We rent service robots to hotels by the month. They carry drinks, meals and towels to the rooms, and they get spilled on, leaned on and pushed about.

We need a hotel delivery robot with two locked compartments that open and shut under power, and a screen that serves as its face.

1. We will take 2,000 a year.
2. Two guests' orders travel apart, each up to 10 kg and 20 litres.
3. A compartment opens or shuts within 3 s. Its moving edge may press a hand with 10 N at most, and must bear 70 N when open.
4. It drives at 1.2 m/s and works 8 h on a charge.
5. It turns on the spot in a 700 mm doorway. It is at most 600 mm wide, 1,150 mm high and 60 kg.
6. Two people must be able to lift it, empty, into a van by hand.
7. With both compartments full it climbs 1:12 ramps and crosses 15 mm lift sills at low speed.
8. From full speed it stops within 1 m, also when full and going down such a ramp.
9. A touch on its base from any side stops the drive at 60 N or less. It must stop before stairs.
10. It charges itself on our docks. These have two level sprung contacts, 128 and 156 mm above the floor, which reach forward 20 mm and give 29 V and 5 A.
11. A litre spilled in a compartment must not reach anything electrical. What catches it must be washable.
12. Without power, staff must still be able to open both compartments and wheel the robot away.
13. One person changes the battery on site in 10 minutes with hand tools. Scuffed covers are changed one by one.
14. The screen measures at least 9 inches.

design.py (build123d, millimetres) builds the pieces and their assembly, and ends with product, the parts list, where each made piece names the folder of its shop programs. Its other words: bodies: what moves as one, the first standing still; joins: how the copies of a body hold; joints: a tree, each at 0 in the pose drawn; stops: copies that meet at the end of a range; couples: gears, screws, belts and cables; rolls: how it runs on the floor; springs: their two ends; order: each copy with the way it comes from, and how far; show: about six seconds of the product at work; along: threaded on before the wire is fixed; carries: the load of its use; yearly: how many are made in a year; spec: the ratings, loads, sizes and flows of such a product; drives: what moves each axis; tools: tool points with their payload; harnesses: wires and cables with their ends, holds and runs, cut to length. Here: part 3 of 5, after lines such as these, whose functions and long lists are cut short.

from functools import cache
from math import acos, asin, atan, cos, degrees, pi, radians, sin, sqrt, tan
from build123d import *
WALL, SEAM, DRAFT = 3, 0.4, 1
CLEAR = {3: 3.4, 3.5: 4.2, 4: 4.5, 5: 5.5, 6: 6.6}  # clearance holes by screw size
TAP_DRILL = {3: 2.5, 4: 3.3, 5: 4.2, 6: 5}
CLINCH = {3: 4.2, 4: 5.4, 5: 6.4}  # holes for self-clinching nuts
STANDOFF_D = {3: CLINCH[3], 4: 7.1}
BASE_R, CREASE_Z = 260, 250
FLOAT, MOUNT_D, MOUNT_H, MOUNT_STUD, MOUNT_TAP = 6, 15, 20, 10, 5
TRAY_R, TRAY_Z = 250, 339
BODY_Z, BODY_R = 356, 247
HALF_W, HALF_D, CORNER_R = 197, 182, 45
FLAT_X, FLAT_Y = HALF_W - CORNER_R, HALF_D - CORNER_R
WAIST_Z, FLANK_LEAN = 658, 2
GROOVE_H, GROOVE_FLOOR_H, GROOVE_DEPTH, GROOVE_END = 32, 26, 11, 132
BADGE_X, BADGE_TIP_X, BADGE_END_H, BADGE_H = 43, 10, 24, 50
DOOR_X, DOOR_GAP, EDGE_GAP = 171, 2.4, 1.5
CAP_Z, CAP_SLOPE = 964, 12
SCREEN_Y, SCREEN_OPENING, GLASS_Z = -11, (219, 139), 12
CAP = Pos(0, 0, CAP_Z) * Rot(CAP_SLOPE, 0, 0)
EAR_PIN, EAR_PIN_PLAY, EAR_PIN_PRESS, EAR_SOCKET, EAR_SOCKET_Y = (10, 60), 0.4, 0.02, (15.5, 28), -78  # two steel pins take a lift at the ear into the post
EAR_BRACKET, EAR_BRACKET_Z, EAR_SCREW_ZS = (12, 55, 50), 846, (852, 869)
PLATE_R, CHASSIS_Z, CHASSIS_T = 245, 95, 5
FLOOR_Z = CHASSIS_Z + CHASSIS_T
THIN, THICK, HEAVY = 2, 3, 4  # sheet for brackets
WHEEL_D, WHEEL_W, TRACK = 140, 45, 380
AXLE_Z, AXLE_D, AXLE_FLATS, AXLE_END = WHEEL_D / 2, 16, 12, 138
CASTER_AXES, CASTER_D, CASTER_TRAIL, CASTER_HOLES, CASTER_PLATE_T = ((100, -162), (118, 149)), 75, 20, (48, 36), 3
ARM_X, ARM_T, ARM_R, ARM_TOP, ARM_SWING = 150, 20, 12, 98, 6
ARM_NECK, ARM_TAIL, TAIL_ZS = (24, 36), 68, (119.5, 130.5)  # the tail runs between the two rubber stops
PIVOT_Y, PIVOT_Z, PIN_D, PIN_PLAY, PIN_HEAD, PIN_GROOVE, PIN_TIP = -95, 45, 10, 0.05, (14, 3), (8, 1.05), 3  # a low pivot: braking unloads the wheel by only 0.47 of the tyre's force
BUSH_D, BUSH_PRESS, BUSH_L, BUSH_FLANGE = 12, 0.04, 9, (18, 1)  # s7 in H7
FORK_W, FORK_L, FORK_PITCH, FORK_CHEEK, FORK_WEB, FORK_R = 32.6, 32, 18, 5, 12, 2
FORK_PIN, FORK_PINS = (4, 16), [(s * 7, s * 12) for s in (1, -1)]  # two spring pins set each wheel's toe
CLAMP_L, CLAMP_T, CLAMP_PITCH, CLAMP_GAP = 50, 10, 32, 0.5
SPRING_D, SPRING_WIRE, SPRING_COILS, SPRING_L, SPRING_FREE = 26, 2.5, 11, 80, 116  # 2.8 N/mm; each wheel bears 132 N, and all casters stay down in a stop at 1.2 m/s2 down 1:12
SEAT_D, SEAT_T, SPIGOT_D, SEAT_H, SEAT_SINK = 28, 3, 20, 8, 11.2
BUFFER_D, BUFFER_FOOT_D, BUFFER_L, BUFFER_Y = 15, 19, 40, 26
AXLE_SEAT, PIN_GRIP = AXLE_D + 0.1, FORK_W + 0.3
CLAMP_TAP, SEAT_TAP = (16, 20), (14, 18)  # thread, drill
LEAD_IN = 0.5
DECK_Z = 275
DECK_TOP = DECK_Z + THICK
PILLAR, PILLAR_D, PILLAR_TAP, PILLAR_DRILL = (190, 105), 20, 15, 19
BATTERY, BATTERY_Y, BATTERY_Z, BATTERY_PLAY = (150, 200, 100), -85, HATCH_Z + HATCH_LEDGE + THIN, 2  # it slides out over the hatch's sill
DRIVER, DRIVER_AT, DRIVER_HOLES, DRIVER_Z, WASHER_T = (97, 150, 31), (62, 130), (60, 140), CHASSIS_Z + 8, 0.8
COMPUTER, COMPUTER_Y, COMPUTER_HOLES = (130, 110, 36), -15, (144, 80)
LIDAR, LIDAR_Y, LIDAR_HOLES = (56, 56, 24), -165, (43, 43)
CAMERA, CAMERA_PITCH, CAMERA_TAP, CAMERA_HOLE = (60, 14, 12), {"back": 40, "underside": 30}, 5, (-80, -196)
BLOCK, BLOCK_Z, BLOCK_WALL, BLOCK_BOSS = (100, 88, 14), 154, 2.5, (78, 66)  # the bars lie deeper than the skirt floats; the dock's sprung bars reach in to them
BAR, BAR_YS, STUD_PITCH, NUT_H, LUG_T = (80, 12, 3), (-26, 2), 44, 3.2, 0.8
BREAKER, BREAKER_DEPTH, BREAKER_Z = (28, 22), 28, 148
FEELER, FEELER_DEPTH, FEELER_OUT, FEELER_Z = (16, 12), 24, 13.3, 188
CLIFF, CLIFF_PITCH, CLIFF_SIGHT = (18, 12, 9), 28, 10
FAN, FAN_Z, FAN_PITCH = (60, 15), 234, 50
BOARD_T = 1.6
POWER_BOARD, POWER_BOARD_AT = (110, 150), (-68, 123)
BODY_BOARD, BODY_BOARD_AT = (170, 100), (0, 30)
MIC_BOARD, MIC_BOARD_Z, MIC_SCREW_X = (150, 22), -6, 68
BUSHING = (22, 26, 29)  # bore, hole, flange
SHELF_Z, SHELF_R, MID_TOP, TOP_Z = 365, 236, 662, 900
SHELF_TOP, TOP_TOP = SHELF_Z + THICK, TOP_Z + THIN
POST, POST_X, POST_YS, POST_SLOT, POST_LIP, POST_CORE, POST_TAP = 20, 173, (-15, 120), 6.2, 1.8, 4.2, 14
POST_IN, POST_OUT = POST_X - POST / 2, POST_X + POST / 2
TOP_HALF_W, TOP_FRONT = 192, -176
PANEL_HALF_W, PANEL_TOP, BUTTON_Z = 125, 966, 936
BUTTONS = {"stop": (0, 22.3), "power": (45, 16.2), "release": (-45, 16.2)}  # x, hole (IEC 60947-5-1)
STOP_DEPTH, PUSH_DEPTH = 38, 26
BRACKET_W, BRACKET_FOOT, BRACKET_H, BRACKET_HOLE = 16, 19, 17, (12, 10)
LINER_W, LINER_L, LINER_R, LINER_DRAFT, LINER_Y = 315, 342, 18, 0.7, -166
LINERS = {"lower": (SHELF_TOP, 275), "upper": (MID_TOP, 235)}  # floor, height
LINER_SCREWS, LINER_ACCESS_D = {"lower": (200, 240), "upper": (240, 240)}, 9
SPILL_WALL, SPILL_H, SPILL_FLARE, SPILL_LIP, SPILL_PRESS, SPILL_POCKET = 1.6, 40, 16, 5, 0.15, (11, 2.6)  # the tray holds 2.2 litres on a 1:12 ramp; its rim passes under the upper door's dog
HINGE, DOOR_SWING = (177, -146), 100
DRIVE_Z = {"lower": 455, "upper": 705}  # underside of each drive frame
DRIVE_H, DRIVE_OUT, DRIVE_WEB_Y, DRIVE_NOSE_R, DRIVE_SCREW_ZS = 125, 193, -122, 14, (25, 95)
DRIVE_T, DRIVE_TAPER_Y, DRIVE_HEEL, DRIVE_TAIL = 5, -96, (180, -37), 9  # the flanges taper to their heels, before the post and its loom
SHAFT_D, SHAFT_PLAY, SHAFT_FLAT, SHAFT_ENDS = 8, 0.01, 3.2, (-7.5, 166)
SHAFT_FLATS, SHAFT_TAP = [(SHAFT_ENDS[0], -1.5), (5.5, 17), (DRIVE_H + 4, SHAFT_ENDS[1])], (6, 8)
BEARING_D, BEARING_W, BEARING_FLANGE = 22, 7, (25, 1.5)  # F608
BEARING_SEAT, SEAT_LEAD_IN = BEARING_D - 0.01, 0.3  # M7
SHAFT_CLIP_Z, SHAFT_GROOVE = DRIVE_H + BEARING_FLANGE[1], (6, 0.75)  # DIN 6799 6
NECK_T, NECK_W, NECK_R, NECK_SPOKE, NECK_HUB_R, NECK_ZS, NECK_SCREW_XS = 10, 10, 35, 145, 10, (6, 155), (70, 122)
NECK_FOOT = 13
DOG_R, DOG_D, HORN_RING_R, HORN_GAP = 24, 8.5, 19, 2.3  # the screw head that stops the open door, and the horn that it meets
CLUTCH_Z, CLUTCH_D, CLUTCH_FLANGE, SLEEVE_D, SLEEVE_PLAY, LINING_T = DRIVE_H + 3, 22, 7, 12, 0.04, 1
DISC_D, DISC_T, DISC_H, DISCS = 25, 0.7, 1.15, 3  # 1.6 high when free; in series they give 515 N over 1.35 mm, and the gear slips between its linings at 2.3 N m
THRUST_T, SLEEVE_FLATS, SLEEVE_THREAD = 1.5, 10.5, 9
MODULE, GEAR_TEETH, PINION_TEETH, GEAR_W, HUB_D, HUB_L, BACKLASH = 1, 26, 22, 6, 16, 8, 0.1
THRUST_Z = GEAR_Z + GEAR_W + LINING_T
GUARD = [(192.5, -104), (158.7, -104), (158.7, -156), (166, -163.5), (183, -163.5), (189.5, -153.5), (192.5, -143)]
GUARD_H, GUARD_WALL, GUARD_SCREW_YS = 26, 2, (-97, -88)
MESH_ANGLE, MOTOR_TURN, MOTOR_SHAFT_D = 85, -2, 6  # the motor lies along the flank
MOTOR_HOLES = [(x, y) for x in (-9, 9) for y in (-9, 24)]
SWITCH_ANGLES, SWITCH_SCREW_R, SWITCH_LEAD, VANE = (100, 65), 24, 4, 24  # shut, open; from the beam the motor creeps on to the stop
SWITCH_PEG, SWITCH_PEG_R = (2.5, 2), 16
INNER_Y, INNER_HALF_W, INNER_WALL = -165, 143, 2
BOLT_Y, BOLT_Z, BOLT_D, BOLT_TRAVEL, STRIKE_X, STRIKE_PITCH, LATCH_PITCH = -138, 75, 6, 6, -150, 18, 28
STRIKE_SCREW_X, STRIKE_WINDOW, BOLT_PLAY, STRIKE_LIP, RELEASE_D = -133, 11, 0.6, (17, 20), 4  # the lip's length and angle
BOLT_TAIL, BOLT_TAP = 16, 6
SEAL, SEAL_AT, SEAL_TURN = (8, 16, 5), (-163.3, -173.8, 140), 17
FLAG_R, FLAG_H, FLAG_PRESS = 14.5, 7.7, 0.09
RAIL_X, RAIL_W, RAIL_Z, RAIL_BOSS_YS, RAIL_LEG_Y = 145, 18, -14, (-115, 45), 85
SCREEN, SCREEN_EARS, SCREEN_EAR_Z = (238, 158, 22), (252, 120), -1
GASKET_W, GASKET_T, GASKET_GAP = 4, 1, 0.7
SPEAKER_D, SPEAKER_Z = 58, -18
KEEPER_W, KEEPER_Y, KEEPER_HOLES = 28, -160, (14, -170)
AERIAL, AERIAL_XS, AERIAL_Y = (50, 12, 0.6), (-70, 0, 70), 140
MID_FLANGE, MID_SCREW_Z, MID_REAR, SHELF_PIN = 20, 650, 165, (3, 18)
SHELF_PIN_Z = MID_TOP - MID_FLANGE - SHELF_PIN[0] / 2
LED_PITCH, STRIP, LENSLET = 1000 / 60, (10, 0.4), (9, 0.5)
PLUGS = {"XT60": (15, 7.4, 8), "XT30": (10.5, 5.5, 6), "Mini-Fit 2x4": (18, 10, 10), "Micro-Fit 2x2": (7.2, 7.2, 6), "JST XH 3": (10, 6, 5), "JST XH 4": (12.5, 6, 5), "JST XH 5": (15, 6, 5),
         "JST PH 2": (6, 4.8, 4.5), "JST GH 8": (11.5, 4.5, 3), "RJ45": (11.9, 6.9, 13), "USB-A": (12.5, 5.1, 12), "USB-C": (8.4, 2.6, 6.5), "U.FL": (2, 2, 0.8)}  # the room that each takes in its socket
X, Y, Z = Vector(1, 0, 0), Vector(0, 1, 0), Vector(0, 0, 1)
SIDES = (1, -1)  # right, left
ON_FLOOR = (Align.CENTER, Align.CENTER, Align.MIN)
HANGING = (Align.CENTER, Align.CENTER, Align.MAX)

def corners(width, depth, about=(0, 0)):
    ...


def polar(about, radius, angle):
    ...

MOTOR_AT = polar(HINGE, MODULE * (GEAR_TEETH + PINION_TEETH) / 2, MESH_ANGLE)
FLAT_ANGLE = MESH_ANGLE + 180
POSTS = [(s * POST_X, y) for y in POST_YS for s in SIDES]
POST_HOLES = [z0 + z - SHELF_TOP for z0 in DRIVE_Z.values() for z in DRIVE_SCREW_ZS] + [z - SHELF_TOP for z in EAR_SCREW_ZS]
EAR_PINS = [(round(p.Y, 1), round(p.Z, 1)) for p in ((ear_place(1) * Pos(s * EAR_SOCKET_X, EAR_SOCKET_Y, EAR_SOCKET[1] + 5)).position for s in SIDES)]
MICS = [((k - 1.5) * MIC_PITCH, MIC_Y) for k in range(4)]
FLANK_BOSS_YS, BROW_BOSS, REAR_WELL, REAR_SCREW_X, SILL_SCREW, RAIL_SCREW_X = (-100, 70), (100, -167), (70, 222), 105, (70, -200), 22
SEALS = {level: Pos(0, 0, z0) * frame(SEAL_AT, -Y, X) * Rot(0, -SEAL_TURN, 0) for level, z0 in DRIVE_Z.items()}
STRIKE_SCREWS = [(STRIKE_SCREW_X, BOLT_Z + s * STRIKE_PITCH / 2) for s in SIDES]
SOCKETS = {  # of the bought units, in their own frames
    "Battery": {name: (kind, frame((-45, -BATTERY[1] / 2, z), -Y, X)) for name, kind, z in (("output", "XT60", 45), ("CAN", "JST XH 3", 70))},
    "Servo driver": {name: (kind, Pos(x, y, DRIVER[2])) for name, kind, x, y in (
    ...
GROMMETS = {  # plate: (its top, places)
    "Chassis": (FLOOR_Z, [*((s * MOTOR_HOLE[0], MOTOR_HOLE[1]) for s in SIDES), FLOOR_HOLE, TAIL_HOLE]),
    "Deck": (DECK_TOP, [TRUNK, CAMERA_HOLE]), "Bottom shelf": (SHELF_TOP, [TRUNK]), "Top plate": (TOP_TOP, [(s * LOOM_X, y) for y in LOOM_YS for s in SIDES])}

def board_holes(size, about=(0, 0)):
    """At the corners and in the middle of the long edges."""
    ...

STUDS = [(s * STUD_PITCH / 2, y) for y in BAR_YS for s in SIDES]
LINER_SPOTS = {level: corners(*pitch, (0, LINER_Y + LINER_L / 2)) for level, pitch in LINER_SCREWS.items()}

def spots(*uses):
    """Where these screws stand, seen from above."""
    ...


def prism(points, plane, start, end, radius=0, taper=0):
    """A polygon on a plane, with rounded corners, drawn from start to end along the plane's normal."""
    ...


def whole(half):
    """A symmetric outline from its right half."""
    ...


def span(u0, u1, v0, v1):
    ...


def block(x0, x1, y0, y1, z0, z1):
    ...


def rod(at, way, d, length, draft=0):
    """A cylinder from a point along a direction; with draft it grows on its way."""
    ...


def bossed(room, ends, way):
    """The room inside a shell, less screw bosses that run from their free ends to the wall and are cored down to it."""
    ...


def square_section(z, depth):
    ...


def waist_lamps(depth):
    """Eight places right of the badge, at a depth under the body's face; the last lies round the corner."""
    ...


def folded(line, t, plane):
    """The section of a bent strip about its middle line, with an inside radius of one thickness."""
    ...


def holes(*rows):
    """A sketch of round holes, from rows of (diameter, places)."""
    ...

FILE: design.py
def make_top_plate():
    """Its rear flange is the button panel."""
    rear = HALF_D - WALL - THIN / 2
    with BuildPart() as part:
        add(prism(span(-TOP_HALF_W, TOP_HALF_W, TOP_FRONT, rear - 5), Plane.XY, 0, THIN, 36))
        extrude(folded([(0, THIN / 2), (rear, THIN / 2), (rear, PANEL_TOP - TOP_Z)], THIN, Plane.YZ), PANEL_HALF_W, both=True)
        extrude(holes((CLEAR[5], POSTS), (CLINCH[3], spots("body standoffs")), (BUSHING[1], GROMMETS["Top plate"][1]),
                      (CLINCH[4], spots("keepers", "camera bracket", "brow brackets", "cap brackets", "right flank brackets", "left flank brackets"))), THIN, mode=Mode.SUBTRACT)
        with BuildSketch(Plane.XZ.offset(WALL - HALF_D)):
            add(holes(*((d, [(x, BUTTON_Z - TOP_Z)]) for x, d in BUTTONS.values()), (CLINCH[4], [(s * REAR_SCREW_X, BUTTON_Z - TOP_Z) for s in SIDES])))
        extrude(amount=THIN, mode=Mode.SUBTRACT)
    return part.part


def make_shell_bracket():
    with BuildPart() as part:
        extrude(folded([(BRACKET_FOOT, THIN / 2), (THIN / 2, THIN / 2), (THIN / 2, BRACKET_H)], THIN, Plane.YZ), BRACKET_W / 2, both=True)
        add([rod((0, BRACKET_HOLE[0], 0), Z, CLEAR[4], THIN), rod((0, 0, BRACKET_HOLE[1]), Y, CLEAR[3.5], THIN)], mode=Mode.SUBTRACT)
    return part.part


def make_drive_frame():
    """A plate on both right posts, folded to a channel whose two noses hold the door shaft's bearings."""
    web, (heel_x, heel_y), tail, edge = POST_IN - DRIVE_T / 2, DRIVE_HEEL, POST_YS[1] + POST / 2, 2 * DRIVE_T + 1
    with BuildPart() as part:
        section = folded([(DRIVE_OUT, DRIVE_T / 2), (web, DRIVE_T / 2), (web, DRIVE_H - DRIVE_T / 2), (DRIVE_OUT, DRIVE_H - DRIVE_T / 2)], DRIVE_T, Plane.XZ.offset(-DRIVE_WEB_Y))
        extrude(section, heel_y - DRIVE_WEB_Y, dir=Y)
        add(prism([(DRIVE_OUT, DRIVE_TAPER_Y), (DRIVE_OUT, heel_y), (heel_x, heel_y)], Plane.XY, 0, DRIVE_H), mode=Mode.SUBTRACT)
        with BuildSketch(Plane.YZ.offset(POST_IN - DRIVE_T)) as plate:
            Polygon((DRIVE_WEB_Y, edge), (POST_YS[0] + POST, edge), (tail, DRIVE_SCREW_ZS[0] - DRIVE_TAIL), (tail, DRIVE_SCREW_ZS[1] + DRIVE_TAIL),
                    (POST_YS[0] + POST, DRIVE_H - edge), (DRIVE_WEB_Y, DRIVE_H - edge), align=None)
            fillet(plate.vertices().group_by(Axis.X)[-1], DRIVE_T)
            with Locations((POST_YS[1] - 2 * POST, sum(DRIVE_SCREW_ZS) / 2)):  # lightened where the moment is small
                SlotOverall(3.5 * POST, 2 * POST, mode=Mode.SUBTRACT)
        extrude(amount=DRIVE_T)
        for z in (0, DRIVE_H - DRIVE_T):
            with BuildSketch(Plane.XY.offset(z)):
                with Locations(HINGE):
                    Circle(DRIVE_NOSE_R)
                Polygon((POST_IN + DRIVE_T + 0.5, DRIVE_WEB_Y), (POST_IN + DRIVE_T + 0.5, DRIVE_WEB_Y - 2), (POST_IN + 1, DRIVE_WEB_Y - 6), (HINGE[0] - DRIVE_NOSE_R, HINGE[1]),
                        (HINGE[0] + DRIVE_NOSE_R, HINGE[1]), (DRIVE_OUT, DRIVE_WEB_Y), align=None)
            extrude(amount=DRIVE_T)
        with BuildSketch() as horn:  # it stops the open door, and fills the body's corner behind its face
            with Locations((FLAT_X, -FLAT_Y)):
                Circle(CORNER_R - WALL - HORN_GAP)
            with Locations(Pos(HINGE) * Rot(0, 0, NECK_SPOKE + DOOR_SWING)):
                ahead = Polygon(*span(0, 2 * DOG_R, DOG_D / 2, DOG_R), align=None, mode=Mode.PRIVATE)
                seat = Circle(HORN_RING_R, mode=Mode.PRIVATE)
            add(ahead + seat, mode=Mode.INTERSECT)
            fillet(horn.vertices().sort_by_distance(polar(HINGE, HORN_RING_R, NECK_SPOKE + DOOR_SWING + 13))[0], 4)
            fillet(horn.vertices().sort_by(Axis.Y)[0], 0.8)
        extrude(amount=DRIVE_T)
        add(rod((*HINGE, 0), Z, BEARING_SEAT, DRIVE_H), mode=Mode.SUBTRACT)
        add([rod((*HINGE, z), way, BEARING_SEAT, 1, 45) for z, way in ((SEAT_LEAD_IN, -Z), (DRIVE_H - SEAT_LEAD_IN, Z))], mode=Mode.SUBTRACT)
        extrude(holes((3, spots("lower switches")), (SWITCH_PEG[0], [polar(HINGE, SWITCH_PEG_R, a) for a in SWITCH_ANGLES])), DRIVE_T, mode=Mode.SUBTRACT)
        extrude(Pos(0, 0, DRIVE_H) * holes((CLEAR[3], spots("lower motor")), (3, spots("lower guard")), (MOTOR_SHAFT_D + 2, [MOTOR_AT])), -DRIVE_T, mode=Mode.SUBTRACT)
        add([rod((POST_IN, y, z), -X, 5, DRIVE_T) for y in POST_YS for z in DRIVE_SCREW_ZS], mode=Mode.SUBTRACT)
    return part.part


def make_latch_plate():
    """Drawn in the flat: x is the robot's y."""
    (low, high), post = DRIVE_SCREW_ZS, POST_YS[0]
    with BuildPart() as part:
        with BuildSketch() as outline:
            Polygon((BOLT_Y - 11, BOLT_Z - 21), (post + 10, low - 12), (post + 10, high + 12), (BOLT_Y - 11, BOLT_Z + 21), align=None)
            fillet(outline.vertices(), 4)
            add(holes((CLINCH[5], [(post, low), (post, high)]), (BOLT_D + 1, [(BOLT_Y, BOLT_Z)]), (3, [(BOLT_Y, BOLT_Z + s * LATCH_PITCH / 2) for s in SIDES])), mode=Mode.SUBTRACT)
        extrude(amount=THICK)
    return part.part


def make_strike():
    """Its lip pushes the bolt back when the door is shut by hand. Only the far edge of its window meets the bolt, so the bolt is free when the motor draws the door into its foam."""
    x, y, knee = STRIKE_X + THIN / 2, INNER_Y + THIN / 2, BOLT_Y + 11
    with BuildPart() as part:
        extrude(folded([(STRIKE_SCREW_X + 10, y), (x, y), (x, knee), polar((x, knee), STRIKE_LIP[0], 90 - STRIKE_LIP[1])], THIN, Plane.XY), STRIKE_PITCH / 2 + 7, both=True)
        with BuildSketch(Plane.YZ.offset(STRIKE_X)), Locations((BOLT_Y + (BOLT_D - STRIKE_WINDOW) / 2 + BOLT_PLAY, 0)):
            RectangleRounded(STRIKE_WINDOW, STRIKE_WINDOW, 2)
        extrude(amount=THIN, mode=Mode.SUBTRACT)
        add([rod((at, INNER_Y, z - BOLT_Z), Y, CLEAR[3.5], THIN) for at, z in STRIKE_SCREWS], mode=Mode.SUBTRACT)
    return part.part


def cap_level(y, w):
    """Height over the top plate of the plane w above the cap's rim."""
    return CAP_Z - TOP_TOP + y * tan(radians(CAP_SLOPE)) + w / cos(radians(CAP_SLOPE))


def make_cap_rail():
    """Screwed under the cap; its tip slides under a keeper, and its leg is screwed from behind."""
    tip, leg, w = KEEPER_Y + 6, RAIL_LEG_Y + THIN / 2, RAIL_Z - THIN / 2
    with BuildPart() as part:
        extrude(folded([(tip, cap_level(tip, w)), (leg, cap_level(leg, w)), (leg, 3)], THIN, Plane.YZ), RAIL_W / 2, both=True)
        extrude(Pos(0, 0, -TOP_TOP) * CAP * Pos(0, 0, RAIL_Z) * holes((CLEAR[3.5], [(0, y) for y in RAIL_BOSS_YS])), -THIN, mode=Mode.SUBTRACT)
        add(rod((0, RAIL_LEG_Y, BRACKET_HOLE[1]), Y, CLEAR[3], THIN), mode=Mode.SUBTRACT)
    return part.part


def make_keeper():
    lip, w = KEEPER_Y + 14, RAIL_Z + THIN / 2 + 0.2
    with BuildPart() as part:
        extrude(folded([(TOP_FRONT, THIN / 2), (KEEPER_Y, THIN / 2), (KEEPER_Y, cap_level(KEEPER_Y, w)), (lip, cap_level(lip, w))], THIN, Plane.YZ), KEEPER_W / 2, both=True)
        extrude(holes((CLEAR[4], [(s * KEEPER_HOLES[0] / 2, KEEPER_HOLES[1]) for s in SIDES])), THIN, mode=Mode.SUBTRACT)
    return part.part


def make_gooseneck():
    """About the hinge: a hub, a spoke, a bow that swings round the jamb, and the foot on the door."""
    inner, outer, face = NECK_R, NECK_R + NECK_W, INNER_Y - HINGE[1]
    with BuildPart() as part:
        with BuildSketch() as outline:
            Circle(outer)
            Circle(inner, mode=Mode.SUBTRACT)
            back = polar((0, 0), NECK_W / 2, NECK_SPOKE - 90)
            Polygon(back, polar(back, 2 * outer, NECK_SPOKE), (-2 * outer, face), (0, face), align=None, mode=Mode.INTERSECT)
            Rectangle(inner + 2, NECK_W, rotation=NECK_SPOKE, align=(Align.MIN, Align.CENTER))
            Polygon(*span(NECK_SCREW_XS[0] - 7 - HINGE[0], -inner, face, face + NECK_FOOT), align=None)
            Circle(NECK_HUB_R)
            fillet([v for v in outline.vertices() if v.X < 0], 2)
        extrude(amount=NECK_T)
        with Locations((0, 0, NECK_T)):
            CounterSinkHole(SHAFT_D / 2, SHAFT_D / 2 + LEAD_IN, counter_sink_angle=90)
        add(rod((0, 0, NECK_T / 2), polar((0, 0), 1, FLAT_ANGLE), 4, NECK_HUB_R + 1), mode=Mode.SUBTRACT)
        add([rod((x - HINGE[0], face, NECK_T / 2), Y, CLEAR[3.5], NECK_FOOT) for x in NECK_SCREW_XS], mode=Mode.SUBTRACT)
        extrude(holes((5, [polar((0, 0), DOG_R, NECK_SPOKE)])), NECK_T, mode=Mode.SUBTRACT)
    return part.part


def make_thrust_washer():
    """Keyed on the clutch hub's flats, it keeps the slipping gear from the springs and the nut."""
    with BuildPart() as part:
        with BuildSketch(mode=Mode.PRIVATE) as bore:
            Circle(SLEEVE_D / 2 + 0.1)
            Rectangle(DISC_D, SLEEVE_FLATS + 0.2, mode=Mode.INTERSECT)
        with BuildSketch():
            Circle(DISC_D / 2 + 0.5)
            add(bore.sketch, mode=Mode.SUBTRACT)
        extrude(amount=THRUST_T)
    return part.part


def make_contact_bar():
    with BuildPart() as part:
        with BuildSketch():
            SlotOverall(*BAR[:2])
            add(holes((4, [(s * STUD_PITCH / 2, 0) for s in SIDES])), mode=Mode.SUBTRACT)
        extrude(amount=BAR[2])
    return part.part


def make_door_seal():
    """A pad of open-cell polyurethane, 10 kPa at 40%, that keeps the shut door from rattling with under 1 N; it does not run all round"""
    with BuildPart() as part:
        Box(*SEAL, align=ON_FLOOR)
    return part.part


def gasket_outlines():
    """Outside and inside, as (width, depth, corner radius)."""
    return [(*(size + 1 + 2 * grow for size in SCREEN_OPENING), 2.5 + grow) for grow in (GASKET_W, 0)]


def make_screen_gasket():
    """A frame of self-adhesive closed-cell foam, squeezed 30% between glass and cap."""
    with BuildPart() as part:
        with BuildSketch():
            for outline, mode in zip(gasket_outlines(), (Mode.ADD, Mode.SUBTRACT)):
                RectangleRounded(*outline, mode=mode)
        extrude(amount=GASKET_T)
    return part.part


# ======== Machined pieces

def fork_section():
    """The extruded channel, as (x, z) under the chassis."""
    half, gap, depth = FORK_W / 2, FORK_W / 2 - FORK_CHEEK, CHASSIS_Z - PIVOT_Z + ARM_R
    with BuildSketch() as section:
        Polygon(*whole([(gap, -FORK_WEB), (gap, 1 - depth), (gap + 1, -depth), (half, -depth), (half, 0)]), align=None)
        fillet(section.vertices().group_by(Axis.Y)[-2], FORK_R)
    return section.sketch


def make_pivot_fork():
    with BuildPart() as part:
        extrude(Plane.XZ * fork_section(), FORK_L / 2, both=True)
        add(rod((-FORK_W, 0, PIVOT_Z - CHASSIS_Z), X, PIN_D, 2 * FORK_W), mode=Mode.SUBTRACT)
        extrude(holes((5, [(0, s * FORK_PITCH / 2) for s in SIDES]), (FORK_PIN[0], FORK_PINS)), -FORK_WEB, mode=Mode.SUBTRACT)
    return part.part


def arm_outline():
    """The suspension arm from the side, as (y, z, corner radius)."""
    foot, nose, belly = AXLE_Z - AXLE_FLATS / 2 + CLAMP_GAP, PIVOT_Y - ARM_R, PIVOT_Z - ARM_R
    return [(nose, PIVOT_Z + ARM_R - 2, ARM_R - 1), (nose, belly, ARM_R - 1), (PIVOT_Y + 15, belly, 20), (-CLAMP_L / 2 - 5, foot, 10), (ARM_NECK[1], foot, 10),
            (ARM_NECK[1], TAIL_ZS[0], 9), *((ARM_TAIL, z, 3) for z in TAIL_ZS), (ARM_NECK[0], TAIL_ZS[1], 3), (ARM_NECK[0], ARM_TOP, 9), (-CLAMP_L / 2, ARM_TOP, 10)]


def tapped(at, way, d, thread, drill):
    """A blind tapped hole with the drilled room under its thread."""
    return rod(at, way, d, thread) + rod(at, way, TAP_DRILL[d], drill)


def arm_side():
    with BuildSketch() as side:
        Polygon(*[corner[:2] for corner in arm_outline()], align=None)
        for x, y, radius in arm_outline():
            fillet(side.vertices().sort_by_distance((x, y))[0], radius)
    return side.sketch


def make_suspension_arm():
    """Drawn lying on its side: x is the robot's y, y its z."""
    foot = arm_outline()[3][1]
    with BuildPart() as part:
        with BuildSketch():
            add(arm_side())
            Polygon(*span(-AXLE_SEAT / 2, AXLE_SEAT / 2, foot, AXLE_Z + AXLE_FLATS / 2), align=None, mode=Mode.SUBTRACT)
            add(holes((BUSH_D, [(PIVOT_Y, PIVOT_Z)])), mode=Mode.SUBTRACT)
        extrude(amount=ARM_T)
        chamfer([e for e in part.edges().filter_by(GeomType.CIRCLE) if e.is_closed], LEAD_IN)
        add([tapped((s * CLAMP_PITCH / 2, foot, ARM_T / 2), Y, 6, *CLAMP_TAP) for s in SIDES], mode=Mode.SUBTRACT)
        add(tapped((0, ARM_TOP, ARM_T / 2), -Y, 5, *SEAT_TAP), mode=Mode.SUBTRACT)
    return part.part


def turned(profile):
    """A body of revolution from (radius, z) points."""
    with BuildPart() as part:
        with BuildSketch(Plane.XZ):
            Polygon(*profile, align=None)
        revolve()
    return part.part


def make_pivot_pin():
    r, (groove_d, groove_w) = (PIN_D - PIN_PLAY) / 2, PIN_GROOVE  # groove for DIN 6799 8
    with BuildPart() as part:
        Cylinder(PIN_HEAD[0] / 2, PIN_HEAD[1], align=HANGING)
        Cylinder(r, PIN_GRIP + groove_w + PIN_TIP, align=ON_FLOOR)
        chamfer(part.edges().sort_by(Axis.Z)[-1], LEAD_IN)
        add(turned(span(groove_d / 2, r + 1, PIN_GRIP, PIN_GRIP + groove_w)), mode=Mode.SUBTRACT)
    return part.part


def make_spring_seat():
    with BuildPart() as part:
        Cylinder(SEAT_D / 2, SEAT_T, align=ON_FLOOR)
        Cylinder(SPIGOT_D / 2, SEAT_H, align=ON_FLOOR)
        chamfer(part.edges().sort_by(Axis.Z)[-1], LEAD_IN)
        with Locations((0, 0, SEAT_H)):
            CounterSinkHole(CLEAR[5] / 2, SEAT_SINK / 2, counter_sink_angle=90)  # ISO 10642 M5
    return part.part


def pillar(length):
    with BuildPart() as part:
        Cylinder(PILLAR_D / 2, length, align=ON_FLOOR)
        chamfer(part.edges().filter_by(GeomType.CIRCLE), LEAD_IN)
        add([tapped((0, 0, z), way, 6, PILLAR_TAP, PILLAR_DRILL) for z, way in ((0, Z), (length, -Z))], mode=Mode.SUBTRACT)
    return part.part


def make_base_pillar():
    return pillar(DECK_Z - FLOOR_Z)


def make_neck_pillar():
    return pillar(SHELF_Z - DECK_TOP)


def post_slot():
    """One of the four slots of a 20 x 20 profile with slot 6, opening toward +y."""
    return whole([(2.6, 3.8), (5.5, 6.7), (5.5, POST / 2 - POST_LIP), (POST_SLOT / 2, POST / 2 - POST_LIP), (POST_SLOT / 2, POST / 2)])

def make_post():
    length = TOP_Z - SHELF_TOP
    with BuildPart() as part:
        with BuildSketch():
            Rectangle(POST, POST)
            with PolarLocations(0, 4):
                Polygon(*post_slot(), align=None, mode=Mode.SUBTRACT)
            Circle(POST_CORE / 2, mode=Mode.SUBTRACT)
        extrude(amount=length)
        add([rod((0, 0, z), way, 5, POST_TAP) for z, way in ((0, Z), (length, -Z))], mode=Mode.SUBTRACT)
        add([rod((-POST, 0, z), X, CLEAR[5], 2 * POST) for z in POST_HOLES], mode=Mode.SUBTRACT)
        add(rod((-POST, 0, SHELF_PIN_Z - SHELF_TOP), X, SHELF_PIN[0], 2 * POST), mode=Mode.SUBTRACT)
    return part.part


def make_ear_bracket():
    """A length of flat bar on the front post's outer face."""
    with BuildPart() as part:
        with Locations((0, POST_YS[0] - POST / 2, EAR_BRACKET_Z)):
            Box(*EAR_BRACKET, align=Align.MIN)
        with Locations(Plane.YZ):
            with Locations(EAR_PINS):
                Hole((EAR_PIN[0] - EAR_PIN_PRESS) / 2)  # P7
            with Locations([(POST_YS[0], z) for z in EAR_SCREW_ZS]):
                Hole(2.5)
    return part.part


def make_door_shaft():
    with BuildPart() as part:
        add(rod((0, 0, SHAFT_ENDS[0]), Z, SHAFT_D - SHAFT_PLAY, SHAFT_ENDS[1] - SHAFT_ENDS[0]))
        chamfer(part.edges().filter_by(GeomType.CIRCLE), LEAD_IN)
        add([block(SHAFT_FLAT, SHAFT_D, -SHAFT_D, SHAFT_D, *flat) for flat in SHAFT_FLATS], mode=Mode.SUBTRACT)
        add(turned(span(SHAFT_GROOVE[0] / 2, SHAFT_D, SHAFT_CLIP_Z, SHAFT_CLIP_Z + SHAFT_GROOVE[1])), mode=Mode.SUBTRACT)  # its clip is the shoulder that carries the door
        add(tapped((0, 0, SHAFT_ENDS[0]), Z, 3, *SHAFT_TAP), mode=Mode.SUBTRACT)
    return part.part


def spur_gear(teeth):
    """Involute teeth, 20 degrees."""
    pitch = MODULE * teeth / 2
    base, root, tip = pitch * cos(radians(20)), pitch - 1.25 * MODULE, pitch + MODULE

    def half_angle(r):
        pressure = acos(min(base / r, 1))
        return degrees((pi * MODULE / 2 - BACKLASH) / (2 * pitch) + tan(radians(20)) - radians(20) - tan(pressure) + pressure)
    with BuildPart() as part:
        with BuildSketch():
            with BuildLine():
                for k in range(teeth):
                    rising, falling = ([polar((0, 0), r, 360 * k / teeth + s * half_angle(r)) for r in (root, pitch, tip)] for s in (-1, 1))
                    ThreePointArc(*rising)
                    Line(rising[2], falling[2])
                    ThreePointArc(*falling)
                    Line(falling[0], polar((0, 0), root, 360 * (k + 1) / teeth - half_angle(root)))
            make_face()
        extrude(amount=GEAR_W)
    return part.part


def make_door_gear():
    with BuildPart() as part:
        add(spur_gear(GEAR_TEETH))
        with Locations((0, 0, GEAR_W)):
            CounterSinkHole(SLEEVE_D / 2, SLEEVE_D / 2 + LEAD_IN, counter_sink_angle=90)
    return part.part


def make_door_pinion():
    with BuildPart() as part:
        add(spur_gear(PINION_TEETH))
        Cylinder(HUB_D / 2, GEAR_W + HUB_L, align=ON_FLOOR)
        with Locations((0, 0, GEAR_W + HUB_L)):
            CounterSinkHole(MOTOR_SHAFT_D / 2, MOTOR_SHAFT_D / 2 + LEAD_IN, counter_sink_angle=90)
        add(rod((0, 0, GEAR_W + HUB_L / 2), X, 4, HUB_D), mode=Mode.SUBTRACT)
    return part.part


def make_clutch_hub():
    """Its sleeve carries the gear between two linings, the thrust washer and the disc springs, and ends in M12 x 1 for the nut that sets the slip torque."""
    length = NECK_ZS[1] - CLUTCH_Z
    with BuildPart() as part:
        Cylinder(CLUTCH_D / 2, CLUTCH_FLANGE, align=ON_FLOOR)
        Cylinder((SLEEVE_D - SLEEVE_PLAY) / 2, length, align=ON_FLOOR)
        chamfer(part.edges().sort_by(Axis.Z)[-1], LEAD_IN)
        with Locations((0, 0, length)):
            CounterSinkHole(SHAFT_D / 2, SHAFT_D / 2 + LEAD_IN, counter_sink_angle=90)
        with Locations([(0, s * (SLEEVE_FLATS / 2 + 1), THRUST_Z - CLUTCH_Z - LINING_T) for s in SIDES]):
            Box(SLEEVE_D, 2, length, align=ON_FLOOR, mode=Mode.SUBTRACT)
        add(rod((0, 0, CLUTCH_FLANGE / 2), X, 4, CLUTCH_D), mode=Mode.SUBTRACT)
    return part.part


# ======== Hidden mouldings

LINER_LEAN = Rot(LINER_DRAFT, 0, 0)  # a liner is drawn along its mould's pull, and stands with its floor level


def liner(level):
    floor, height = LINERS[level]
    mouth, z0 = Plane(LINER_LEAN * Plane.XZ.location), DRIVE_Z[level] - floor
    seat, edge, middle, half = Plane(LINER_LEAN * Pos(0, -LINER_Y, -floor) * SEALS[level]), SEAL_AT[0] - 6, z0 + SEAL_AT[2], SEAL[1] / 2 + 3
    with BuildPart() as part:
        for inset, mode in ((0, Mode.ADD), (WALL, Mode.SUBTRACT)):
            for y in (-inset, LINER_L - inset):
                narrower = y * tan(radians(LINER_DRAFT))
                with BuildSketch(mouth.offset(-y)), Locations((0, height / 2 - narrower)):
                    RectangleRounded(LINER_W - 2 * (narrower + inset), height - 2 * (narrower + inset), LINER_R - narrower - inset)
            loft(ruled=True, mode=mode)
            if not inset:  # the flange that carries the seal's cored pad
                add(prism([(edge, middle - half), (0, middle - half - 14), (0, middle + half + 14), (edge, middle + half)], mouth, 0, -WALL, taper=2))
        with BuildSketch(mouth), Locations((SEAL_AT[0], middle)):
            Rectangle(SEAL[0] + 0.3, SEAL[1] + 1)
        add(extrude(amount=2 * SEAL[2], taper=1.5, mode=Mode.PRIVATE).split(seat, Keep.BOTTOM))
        with BuildSketch(mouth.offset(-WALL)), Locations((SEAL_AT[0], middle)):
            Rectangle(SEAL[0] - 3.5, SEAL[1] - 3)
        extrude(amount=WALL + 5, taper=1.5, mode=Mode.SUBTRACT)
        add(rod((0, LINER_L, height / 2), -Y, 8, WALL, 30))  # pad for the sprue
        for z in NECK_ZS:  # slots for the goosenecks
            mid = z0 + z + NECK_T / 2
            add(LINER_LEAN * prism([(-10, mid - 14), (48, mid - 11), (48, mid + 7), (-10, mid + 10)], Plane.YZ, LINER_W / 2 - 10, LINER_W, 4), mode=Mode.SUBTRACT)
    return part.part


def liner_holes(level):
    """Drilled after moulding, from outside: (place, direction, diameter)."""
    bolt = (-LINER_W / 2, BOLT_Y - LINER_Y, DRIVE_Z[level] + BOLT_Z - LINERS[level][0])
    rows = [((x, y - LINER_Y, 0), Z, CLEAR[4]) for x, y in LINER_SPOTS[level]] + [(bolt, X, BOLT_D + 3)]
    rows += [((x, y - LINER_Y, LINERS[level][1] - 2 * (y - LINER_Y) * tan(radians(LINER_DRAFT))), -Z, LINER_ACCESS_D) for x, y in LINER_SPOTS[level]]  # pass screw and driver
    return [((LINER_LEAN * Pos(at)).position, (LINER_LEAN * Pos(way)).position, d) for at, way, d in rows]


def drilled_liner(level):
    with BuildPart() as part:
        add(liner(level))
        add([rod(at - way, way, d, WALL + 3) for at, way, d in liner_holes(level)], mode=Mode.SUBTRACT)
    return part.part


def make_lower_liner():
    return drilled_liner("lower")


def make_upper_liner():
    return drilled_liner("upper")


def make_spill_tray():
    """Lies on a liner's floor, from its mouth at y = 0, and lifts out to be washed. Its flared rim presses on the three walls, and four blisters locate it on the screw heads."""
    slope, depth = tan(radians(LINER_DRAFT)), LINER_L - WALL
    (narrow, pitch), (wide, _) = LINER_SCREWS.values()

    def plan(z, inset):
        flare = SPILL_FLARE * (1 - z / SPILL_H) + inset * sqrt(1 + (SPILL_FLARE / SPILL_H) ** 2) - SPILL_PRESS
        front, rear = 3 + inset + SPILL_LIP * (1 - z / SPILL_H), depth - flare  # the front clears the shut door's panel
        with BuildSketch(Plane.XY.offset(z)) as outline:
            Polygon(*whole([(LINER_W / 2 - WALL - y * slope - flare, y) for y in (front, rear)]), align=None)
        return outline.sketch.face()

    def blisters(grow):
        with BuildSketch() as outline, Locations(*corners((narrow + wide) / 2, pitch, (0, LINER_L / 2))):
            SlotCenterToCenter((wide - narrow) / 2, SPILL_POCKET[0] + 2 * grow)
        return extrude(outline.sketch, SPILL_POCKET[1] + grow, taper=15, mode=Mode.PRIVATE)
    with BuildPart() as part:
        loft([plan(0, 0), plan(SPILL_H, 0)], ruled=True)
        loft([plan(SPILL_WALL, SPILL_WALL), plan(SPILL_H + 1, SPILL_WALL)], ruled=True, mode=Mode.SUBTRACT)
        add(blisters(SPILL_WALL))
        add(blisters(0), mode=Mode.SUBTRACT)
    return part.part


def make_contact_block():
    """Insulates the charging bars."""
    width, height, depth = BLOCK
    with BuildPart() as part:
        for inset, mode in ((0, Mode.ADD), (BLOCK_WALL, Mode.SUBTRACT)):
            form = prism(span(inset - width / 2, width / 2 - inset, inset - height / 2, height / 2 - inset), Plane.XY, 0, depth - inset, 6 - inset, 1.5)
            add(bossed(form, [(x, y, 0) for x, y in corners(*BLOCK_BOSS)], Z) if inset else form, mode=mode)
        with BuildSketch(Plane.XY.offset(depth)):
            add(holes((CLEAR[4], STUDS)))
        extrude(amount=-BLOCK_WALL, mode=Mode.SUBTRACT)
    return part.part


def make_gear_guard():
    """A hood over both door gears; the flank closes its open side."""
    (_, rear), (left, _), (_, knee), (toe, front) = GUARD[:4]
    room = [(BASE_R, rear - GUARD_WALL), (left + GUARD_WALL, rear - GUARD_WALL), (left + GUARD_WALL, knee + 0.8), (toe + 0.8, front + GUARD_WALL), (BASE_R, front + GUARD_WALL)]
    with BuildPart() as part:
        add(prism(GUARD, Plane.XY, 0, GUARD_H, taper=DRAFT))
        add(prism(span(MOTOR_AT[0] - 5, MOTOR_AT[0] + 5, rear - 1, GUARD_SCREW_YS[1] + 5), Plane.XY, 0, GUARD_WALL, taper=DRAFT))
        add(prism(room, Plane.XY, 0, GUARD_H - GUARD_WALL, 1, DRAFT), mode=Mode.SUBTRACT)
        extrude(holes((CLUTCH_D + 1, [HINGE]), (CLEAR[3], spots("lower guard"))), GUARD_H, mode=Mode.SUBTRACT)
    return part.part


def make_switch_flag():
    """Pressed on the door shaft's flat without play and kept by a screw, under the lower bearing. One vane darkens the first beam only while the door is shut, the other the second only while it is wide open."""
    starts = (SWITCH_ANGLES[0] - SWITCH_LEAD, SWITCH_ANGLES[1] - DOOR_SWING + SWITCH_LEAD - VANE)
    bore = SHAFT_D - SHAFT_PLAY - FLAG_PRESS
    with BuildPart() as part:
        with BuildSketch():
            for start in starts:
                Polygon(*(polar((0, 0), r, start + a) for r, a in ((3, 0), (2 * FLAG_R, 0), (2 * FLAG_R, VANE), (3, VANE))), align=None)
            Circle(FLAG_R, mode=Mode.INTERSECT)
        extrude(amount=THIN)
        add(rod((0, 0, FLAG_H), -Z, 11.5, FLAG_H, DRAFT))
        add(rod((0, 0, THIN), Z, bore, FLAG_H) - Rot(0, 0, FLAT_ANGLE) * block(SHAFT_FLAT - FLAG_PRESS / 2, SHAFT_D, -SHAFT_D, SHAFT_D, 0, 2 * FLAG_H), mode=Mode.SUBTRACT)
        add(rod((0, 0, FLAG_H - LEAD_IN), Z, bore, 1, 30), mode=Mode.SUBTRACT)
        Hole(CLEAR[3] / 2)
    return part.part


# ======== Circuit boards

def bare_board(size, *rows):
    with BuildPart() as part:
        with BuildSketch():
            Rectangle(*size)
            add(holes(*rows), mode=Mode.SUBTRACT)
        extrude(amount=BOARD_T)
    return part.part


def make_power_board():
    return bare_board(POWER_BOARD, (3.2, board_holes(POWER_BOARD)))


def make_body_board():
    return bare_board(BODY_BOARD, (3.2, board_holes(BODY_BOARD)))


def make_microphone_board():
    return bare_board(MIC_BOARD, (3.7, [(s * MIC_SCREW_X, 0) for s in SIDES]), (0.5, [(x, 0) for x, _ in MICS]))



def make_hub_axle():
    """Along z from the robot's centre plane."""
    with BuildPart() as part:
        add(rod((0, 0, AXLE_END), Z, AXLE_D, TRACK / 2 + 15 - AXLE_END))
        with Locations([(0, s * (AXLE_FLATS / 2 + 3), AXLE_END) for s in SIDES]):
            Box(AXLE_D, 6, ARM_X + ARM_T / 2 - AXLE_END, align=ON_FLOOR, mode=Mode.SUBTRACT)
        add(rod((0, 0, TRACK / 2 - 12), Z, 96, 24))
    return part.part


def make_hub_wheel():
    with BuildPart() as part:
        with Locations((0, 0, TRACK / 2)):
            Cylinder(WHEEL_D / 2, WHEEL_W)
        fillet(part.edges().filter_by(GeomType.CIRCLE), 7)
        for s in SIDES:
            add(turned(span(20, 56, TRACK / 2 + s * WHEEL_W / 2 - 2, TRACK / 2 + s * WHEEL_W / 2 + 2)), mode=Mode.SUBTRACT)
            add(turned(span(WHEEL_D / 2 - 1.5, WHEEL_D, TRACK / 2 + s * 7 - 1, TRACK / 2 + s * 7 + 1)), mode=Mode.SUBTRACT)
        add([rod((0, 0, AXLE_END), Z, AXLE_D + 0.1, TRACK / 2 + 16 - AXLE_END), rod((0, 0, TRACK / 2 - 12.1), Z, 98, 24.2)], mode=Mode.SUBTRACT)
    return part.part


def make_caster_plate():
    with BuildPart() as part:
        with BuildSketch(Plane.XY.offset(CHASSIS_Z)):
            RectangleRounded(CASTER_HOLES[0] + 14, CASTER_HOLES[1] + 14, 6)
            add(holes((CLEAR[5], corners(*CASTER_HOLES))), mode=Mode.SUBTRACT)
        extrude(amount=-CASTER_PLATE_T)
        add([rod((0, 0, CHASSIS_Z - 1), -Z, 12, 15.2), rod((0, 0, CHASSIS_Z - 16.1), -Z, 18, 2)])
    return part.part


def make_caster_fork():
    crown, axle = CHASSIS_Z - 16, (CASTER_TRAIL, CASTER_D / 2)
    with BuildPart() as part:
        add(rod((0, 0, crown), Z, 42, 15.9 - CASTER_PLATE_T))
        for s in SIDES:
            add(prism([(-12, crown + 6), (axle[0] - 8, axle[1] - 8), (axle[0] + 10, axle[1] - 8), (13, crown + 6)], Plane.YZ, s * 13, s * 15.5, 3))
        add([rod((-15, *axle), X, 8, 30), *(rod((s * 15, *axle), s * X, 12, 2.5) for s in SIDES)])
        add(rod((0, 0, crown), Z, 12.1, 16), mode=Mode.SUBTRACT)
    return part.part


def make_caster_wheel():
    with BuildPart() as part:
        Cylinder(CASTER_D / 2, 23)
        fillet(part.edges().filter_by(GeomType.CIRCLE), 6)
        Cylinder(10, 25.6)
        Hole(4.05)
    return part.part


def ring(bore, *steps):
    """A bush or washer from steps of (diameter, from, to)."""
    with BuildPart() as part:
        add([rod((0, 0, z0), Z, d, z1 - z0) for d, z0, z1 in steps])
        Hole(bore / 2)
    return part.part


def make_pivot_bush():
    return ring(PIN_D, (BUSH_D + BUSH_PRESS, -BUSH_L, 0), (BUSH_FLANGE[0], 0, BUSH_FLANGE[1]))


def make_spring():
    return ring(SPRING_D - 2 * SPRING_WIRE, (SPRING_D, 0, SPRING_L))


def snap_grommet(plate):
    bore, hole, flange, barb = *(d / 2 for d in BUSHING), -plate - 0.1
    return turned([(bore, barb - 3), (hole - 0.5, barb - 3), (hole + 0.4, barb), (hole, barb), (hole, 0), (flange, 0), (flange, 1.5), (bore, 1.5)])


def make_bearing_outer():
    return ring(12.6, (BEARING_D, BEARING_FLANGE[1] - BEARING_W, 0), (BEARING_FLANGE[0], 0, BEARING_FLANGE[1])) - rod((0, 0, -3.02), Z, 15.1, 2.04)


def make_bearing_inner():
    return ring(SHAFT_D, (12.5, BEARING_FLANGE[1] - BEARING_W, BEARING_FLANGE[1]), (15, -3, -1))


def make_clutch_lining():
    return ring(SLEEVE_D + 0.2, (CLUTCH_D, 0, LINING_T))


def make_disc_spring():
    inner, outer, rise = SLEEVE_D / 2 + 0.1, DISC_D / 2, DISC_H - DISC_T
    return turned([(inner, rise), (outer - 0.5, 0), (outer, 0), (outer, DISC_T), (inner + 0.5, DISC_H), (inner, DISC_H)])


def make_bump_stop():
    with BuildPart() as part:
        Cylinder(BUFFER_D / 2, BUFFER_L, align=HANGING)
        fillet(part.edges().sort_by(Axis.Z)[0], 5)
        Cylinder(BUFFER_FOOT_D / 2, 6, align=HANGING)
        Hole(2.5, 8)
    return part.part


def make_droop_stop():
    with BuildPart() as part:
        Cylinder(6, 3, align=HANGING)
    return part.part


def sockets(unit):
    return [place * block(-w / 2, w / 2, -h / 2, h / 2, -depth, 0) for kind, place in SOCKETS[unit].values() for w, h, depth in [PLUGS[kind]]]


def make_battery():
    with BuildPart() as part:
        Box(*BATTERY, align=ON_FLOOR)
        fillet(part.edges(), 4)
        add(sockets("Battery"), mode=Mode.SUBTRACT)
    return part.part


def flanged_case(unit, size, pattern, case):
    with BuildPart() as part:
        with BuildSketch():
            RectangleRounded(max(size[0], pattern[0] + 12), size[1], 3)
            add(holes((CLEAR[4], corners(*pattern))), mode=Mode.SUBTRACT)
        extrude(amount=THIN)
        Box(*case, size[2], align=ON_FLOOR)
        with Locations((0, 0, size[2])), GridLocations(0, 7, 1, 7):  # cooling fins
            Box(case[0], 4, 10, mode=Mode.SUBTRACT)
        add(sockets(unit), mode=Mode.SUBTRACT)
    return part.part


def make_servo_driver():
    return flanged_case("Servo driver", DRIVER, DRIVER_HOLES, (DRIVER[0], DRIVER[1] - 22))


def make_computer():
    return flanged_case("Computer", COMPUTER, COMPUTER_HOLES, COMPUTER[:2])


def make_lidar():
    with BuildPart() as part:
        with BuildSketch():
            RectangleRounded(*LIDAR[:2], 6)
        extrude(amount=LIDAR[2])
        Cylinder(25, TRAY_Z - DECK_Z - 5, align=ON_FLOOR)
        fillet(part.edges().sort_by(Axis.Z)[-1], 4)
        extrude(holes((3, corners(*LIDAR_HOLES))), 7, mode=Mode.SUBTRACT)
        add(sockets("Lidar"), mode=Mode.SUBTRACT)
    return part.part


def camera_threads():
    """Mouth and direction of the tapped holes in the camera's back and underside."""
    return [row for s in SIDES for row in ((Vector(s * CAMERA_PITCH["back"] / 2, 0, 0), Z), (Vector(s * CAMERA_PITCH["underside"] / 2, -CAMERA[1] / 2, CAMERA[2] / 2), Y))]


def make_depth_camera():
    """Looks along z, with y up in its picture."""
    with BuildPart() as part:
        with BuildSketch():
            RectangleRounded(*CAMERA[:2], 2)
        extrude(amount=CAMERA[2])
        add([rod((x, 0, CAMERA[2]), -Z, d, 0.5) for x, d in ((-20, 6), (-7, 4), (6, 5), (20, 6))], mode=Mode.SUBTRACT)
        add([rod(at, way, 3, CAMERA_TAP) for at, way in camera_threads()], mode=Mode.SUBTRACT)
        add(sockets("Depth camera"), mode=Mode.SUBTRACT)
    return part.part


def make_cliff_sensor():
    """Stands on the chassis and looks down through it."""
    with BuildPart() as part:
        with BuildSketch():
            SlotCenterToCenter(CLIFF_PITCH, 8)
            add(holes((CLEAR[3], [(s * CLIFF_PITCH / 2, 0) for s in SIDES])), mode=Mode.SUBTRACT)
        extrude(amount=THIN)
        Box(*CLIFF, align=ON_FLOOR)
        Box(6, 3, 1, align=ON_FLOOR, mode=Mode.SUBTRACT)
    return part.part


def make_skirt_mount():
    with BuildPart() as part:
        Cylinder(MOUNT_D / 2, MOUNT_H, align=ON_FLOOR)
        Cylinder(2, MOUNT_STUD, align=HANGING)
        add(rod((0, 0, MOUNT_H), -Z, 4, MOUNT_TAP), mode=Mode.SUBTRACT)
    return part.part


def make_fan():
    with BuildPart() as part:
        with BuildSketch():
            RectangleRounded(FAN[0], FAN[0], 4)
            add(holes((FAN[0] - 3, [(0, 0)]), (CLEAR[4], corners(FAN_PITCH, FAN_PITCH))), mode=Mode.SUBTRACT)
            Circle(13)
            with PolarLocations(0, 2, angular_range=180):
                Rectangle(FAN[0] - 1, 2)
        extrude(amount=FAN[1])
    return part.part


def snap_in_case(size, depth):
    """A panel switch's case, bezel and barbs."""
    with BuildPart() as part:
        Box(*size, depth, align=HANGING)
        Box(size[0] + 5, size[1] + 3, 2, align=ON_FLOOR)
        add(prism(whole([(size[0] / 2, -8), (size[0] / 2 + 0.7, -THIN - 0.1)]), Plane.XZ, -3, 3))
    return part.part


def make_breaker():
    with BuildPart() as part:
        add(snap_in_case(BREAKER, BREAKER_DEPTH))
        add(prism([(-11, 2), (11, 2), (11, 5), (-11, 2.4)], Plane.XZ, -8, 8))
    return part.part


def make_bumper_switch():
    with BuildPart() as part:
        add(snap_in_case(FEELER, FEELER_DEPTH))
        Cylinder(3.5, FEELER_OUT, align=ON_FLOOR)
        fillet(part.edges().sort_by(Axis.Z)[-1], 2.5)
    return part.part


def make_stop_button():
    return turned([(0, -STOP_DEPTH), (11, -STOP_DEPTH), (11, 0), (14.5, 0), (14.5, 7), (9, 7), (9, 13), (17, 13), (17, 19), (12, 23), (0, 24)])


def make_push_button():
    return turned([(0, -PUSH_DEPTH), (8, -PUSH_DEPTH), (8, 0), (9.5, 0), (9, 2), (6, 2), (6, 3), (0, 3)])


def make_stop_nut():
    return ring(22, (29, 0, 5))


def make_button_nut():
    return ring(16, (21, 0, 3))


def make_door_motor():
    """A worm gearmotor about its output, hanging from its four screw posts."""
    with BuildPart() as part:
        add(prism(span(-15, 15, -15, 31), Plane.XY, -25, -3, 3))
        add(rod((0, 31, -15), Y, 24.4, 31))
        add([rod((x, y, 0), -Z, 6, 3) for x, y in MOTOR_HOLES])
        add([rod((x, y, 0), -Z, 3, 8) for x, y in MOTOR_HOLES] + [rod((0, 0, 0), -Z, MOTOR_SHAFT_D + 0.06, 22)], mode=Mode.SUBTRACT)
    return part.part


def make_door_motor_shaft():
    with BuildPart() as part:
        add(rod((0, 0, -21.9), Z, MOTOR_SHAFT_D, 43.9))
        add(block(MOTOR_SHAFT_D / 2 - 0.5, 5, -5, 5, 6, 22), mode=Mode.SUBTRACT)
    return part.part


def make_end_switch():
    """A slotted light barrier with its locating peg, drawn about the door shaft."""
    with BuildPart() as part:
        add([block(11.5, 20, -2.5, 2.5, -13, -THIN), block(14, SWITCH_SCREW_R + 3.5, -3.2, 3.2, -THIN, 0), rod((SWITCH_PEG_R, 0, 0), Z, SWITCH_PEG[0] - 0.05, SWITCH_PEG[1])])
        add([block(8, FLAG_R + 1.5, -3, 3, -10.5, -6.5), rod((SWITCH_SCREW_R, 0, 0), -Z, CLEAR[3], THIN)], mode=Mode.SUBTRACT)
    return part.part


def make_latch():
    with BuildPart() as part:
        Box(17, 16, 27, align=ON_FLOOR)
        Box(17, LATCH_PITCH + 8, THICK, align=ON_FLOOR)
        extrude(holes((CLEAR[3], [(0, s * LATCH_PITCH / 2) for s in SIDES]), (BOLT_D + 0.1, [(0, 0)])), BOLT_TAIL + BOLT_TRAVEL, mode=Mode.SUBTRACT)
        add([rod((0, 0, BOLT_TAIL - 2), Z, BOLT_D + 3, 2 + BOLT_TRAVEL), rod((0, 0, 0), Z, RELEASE_D, 27)], mode=Mode.SUBTRACT)
    return part.part


def make_latch_bolt():
    tip = -POST_IN - STRIKE_X - 4
    return turned([(0, tip), (BOLT_D / 2 - 1, tip), (BOLT_D / 2, tip + 1), (BOLT_D / 2, BOLT_TAIL - 2), (BOLT_D / 2 + 1, BOLT_TAIL - 2), (BOLT_D / 2 + 1, BOLT_TAIL),
                   (1.5, BOLT_TAIL), (1.5, BOLT_TAIL - BOLT_TAP), (0, BOLT_TAIL - BOLT_TAP)])


def make_touchscreen():
    with BuildPart() as part:
        with Locations((0, 0, GLASS_Z)):
            Box(*SCREEN, align=HANGING)
        with BuildSketch(Plane.XY.offset(SCREEN_EAR_Z)):
            with GridLocations(0, SCREEN_EARS[1], 1, 2):
                SlotCenterToCenter(SCREEN_EARS[0], 11)
            add(holes((CLEAR[3.5], corners(*SCREEN_EARS))), mode=Mode.SUBTRACT)
        extrude(amount=-THIN)
        add(sockets("Touchscreen"), mode=Mode.SUBTRACT)
    return part.part


def make_speaker():
    r = SPEAKER_D / 2
    return turned([(0, -16), (14, -16), (14, -9), (r - 4, -2), (r + 3, -2), (r + 3, 0), (r + 1, 0), (r + 1, 2), (r - 3, 2), (9, -5), (0, -3)])


def make_aerial():
    with BuildPart() as part:
        Box(*AERIAL, align=HANGING)
    return part.part


def light_strip(leds):
    with BuildPart() as part:
        Box(leds * LED_PITCH, *STRIP, align=ON_FLOOR)
        with GridLocations(LED_PITCH, 0, leds, 1):
            Box(5, 5, 2, align=ON_FLOOR)
    return part.part


def make_long_light():
    return light_strip(7)


def make_ear_light():
    return light_strip(5)


def make_waist_light():
    with BuildPart() as part:
        extrude(square_section(WAIST_Z, GROOVE_DEPTH - STRIP[1]) - square_section(WAIST_Z, GROOVE_DEPTH), STRIP[0] / 2, both=True)
        add(block(BADGE_X + 1, DOOR_X + 1, -BASE_R, 0, BODY_Z, CAP_Z), mode=Mode.INTERSECT)
        with Locations(*waist_lamps(GROOVE_DEPTH - 0.2)):
            Box(5, 5, 1.8, align=ON_FLOOR)
    return part.part


def make_tie_mount():
    with BuildPart() as part:
        Box(12, 12, 4, align=ON_FLOOR)
        add(block(-2, 2, -6, 6, 1.2, 2.8), mode=Mode.SUBTRACT)
    return part.part


# ======== Standard parts

def screw(d, length, head_d, head_h, key, cap=False):
    """A button head, or a cap head, with its hexagon socket."""
    with BuildPart() as part:
        with BuildSketch(Plane.XZ):
            with BuildLine():
                Polyline((head_d / 2, head_h * 0.15), (head_d / 2, 0), (d / 2, 0), (d / 2, 0.12 * d - length), (0.38 * d, -length), (0, -length), (0, head_h), (0.65 * key, head_h))
                if cap:
                    Polyline((0.65 * key, head_h), (head_d / 2, head_h), (head_d / 2, head_h * 0.15))
                else:
                    RadiusArc((0.65 * key, head_h), (head_d / 2, head_h * 0.15), 0.6 * head_d)
            make_face()
        revolve()
        with BuildSketch(Plane.XY.offset(head_h)):
            RegularPolygon(key / 2, 6, major_radius=False)
        extrude(amount=-0.6 * head_h, mode=Mode.SUBTRACT)
    return part.part


def button_screw(d, length):
    return screw(d, length, min(1.9 * d, 10.5), 0.55 * d, {3: 2, 4: 2.5, 5: 3, 6: 4}[d])


def tapping_screw(length):
    with BuildPart() as part:
        add(turned([(0, -length), (0.35, -length), (1.75, 2.8 - length), (1.75, 0), (3.3, 0), (3.3, 1.7), (2.25, 2.9), (0, 2.9)]))
        with Locations((0, 0, 2.9)), PolarLocations(0, 2, angular_range=180):
            Box(3.6, 0.8, 3, mode=Mode.SUBTRACT)
    return part.part


def sunk_screw(length):
    return turned([(0, -length), (2.5, -length), (2.5, -3.1), (5.6, 0), (1.6, 0), (1.6, -2), (0, -2)])


def make_set_screw():
    return turned([(0, -5), (1.5, -5), (2, -4.5), (2, 0), (1.1, 0), (1.1, -2), (0, -2)])


def make_ear_pin():
    with BuildPart() as part:
        Cylinder(EAR_PIN[0] / 2, EAR_PIN[1], align=ON_FLOOR)
        chamfer(part.edges().filter_by(GeomType.CIRCLE), 1)
    return part.part


def make_stud():
    return turned(span(0, 2, 0, 15))


def standoff(d, length):
    return ring(d, (STANDOFF_D[d], 0, length))


def spring_pin(d, length):
    return ring(0.6 * d, (d, 0, length))


def clinch_nut(d, body_d, body_h):
    return ring(d, (CLINCH[d], -0.9, 0), (body_d, 0, body_h))


def make_washer():
    return ring(4.3, (9, 0, WASHER_T))
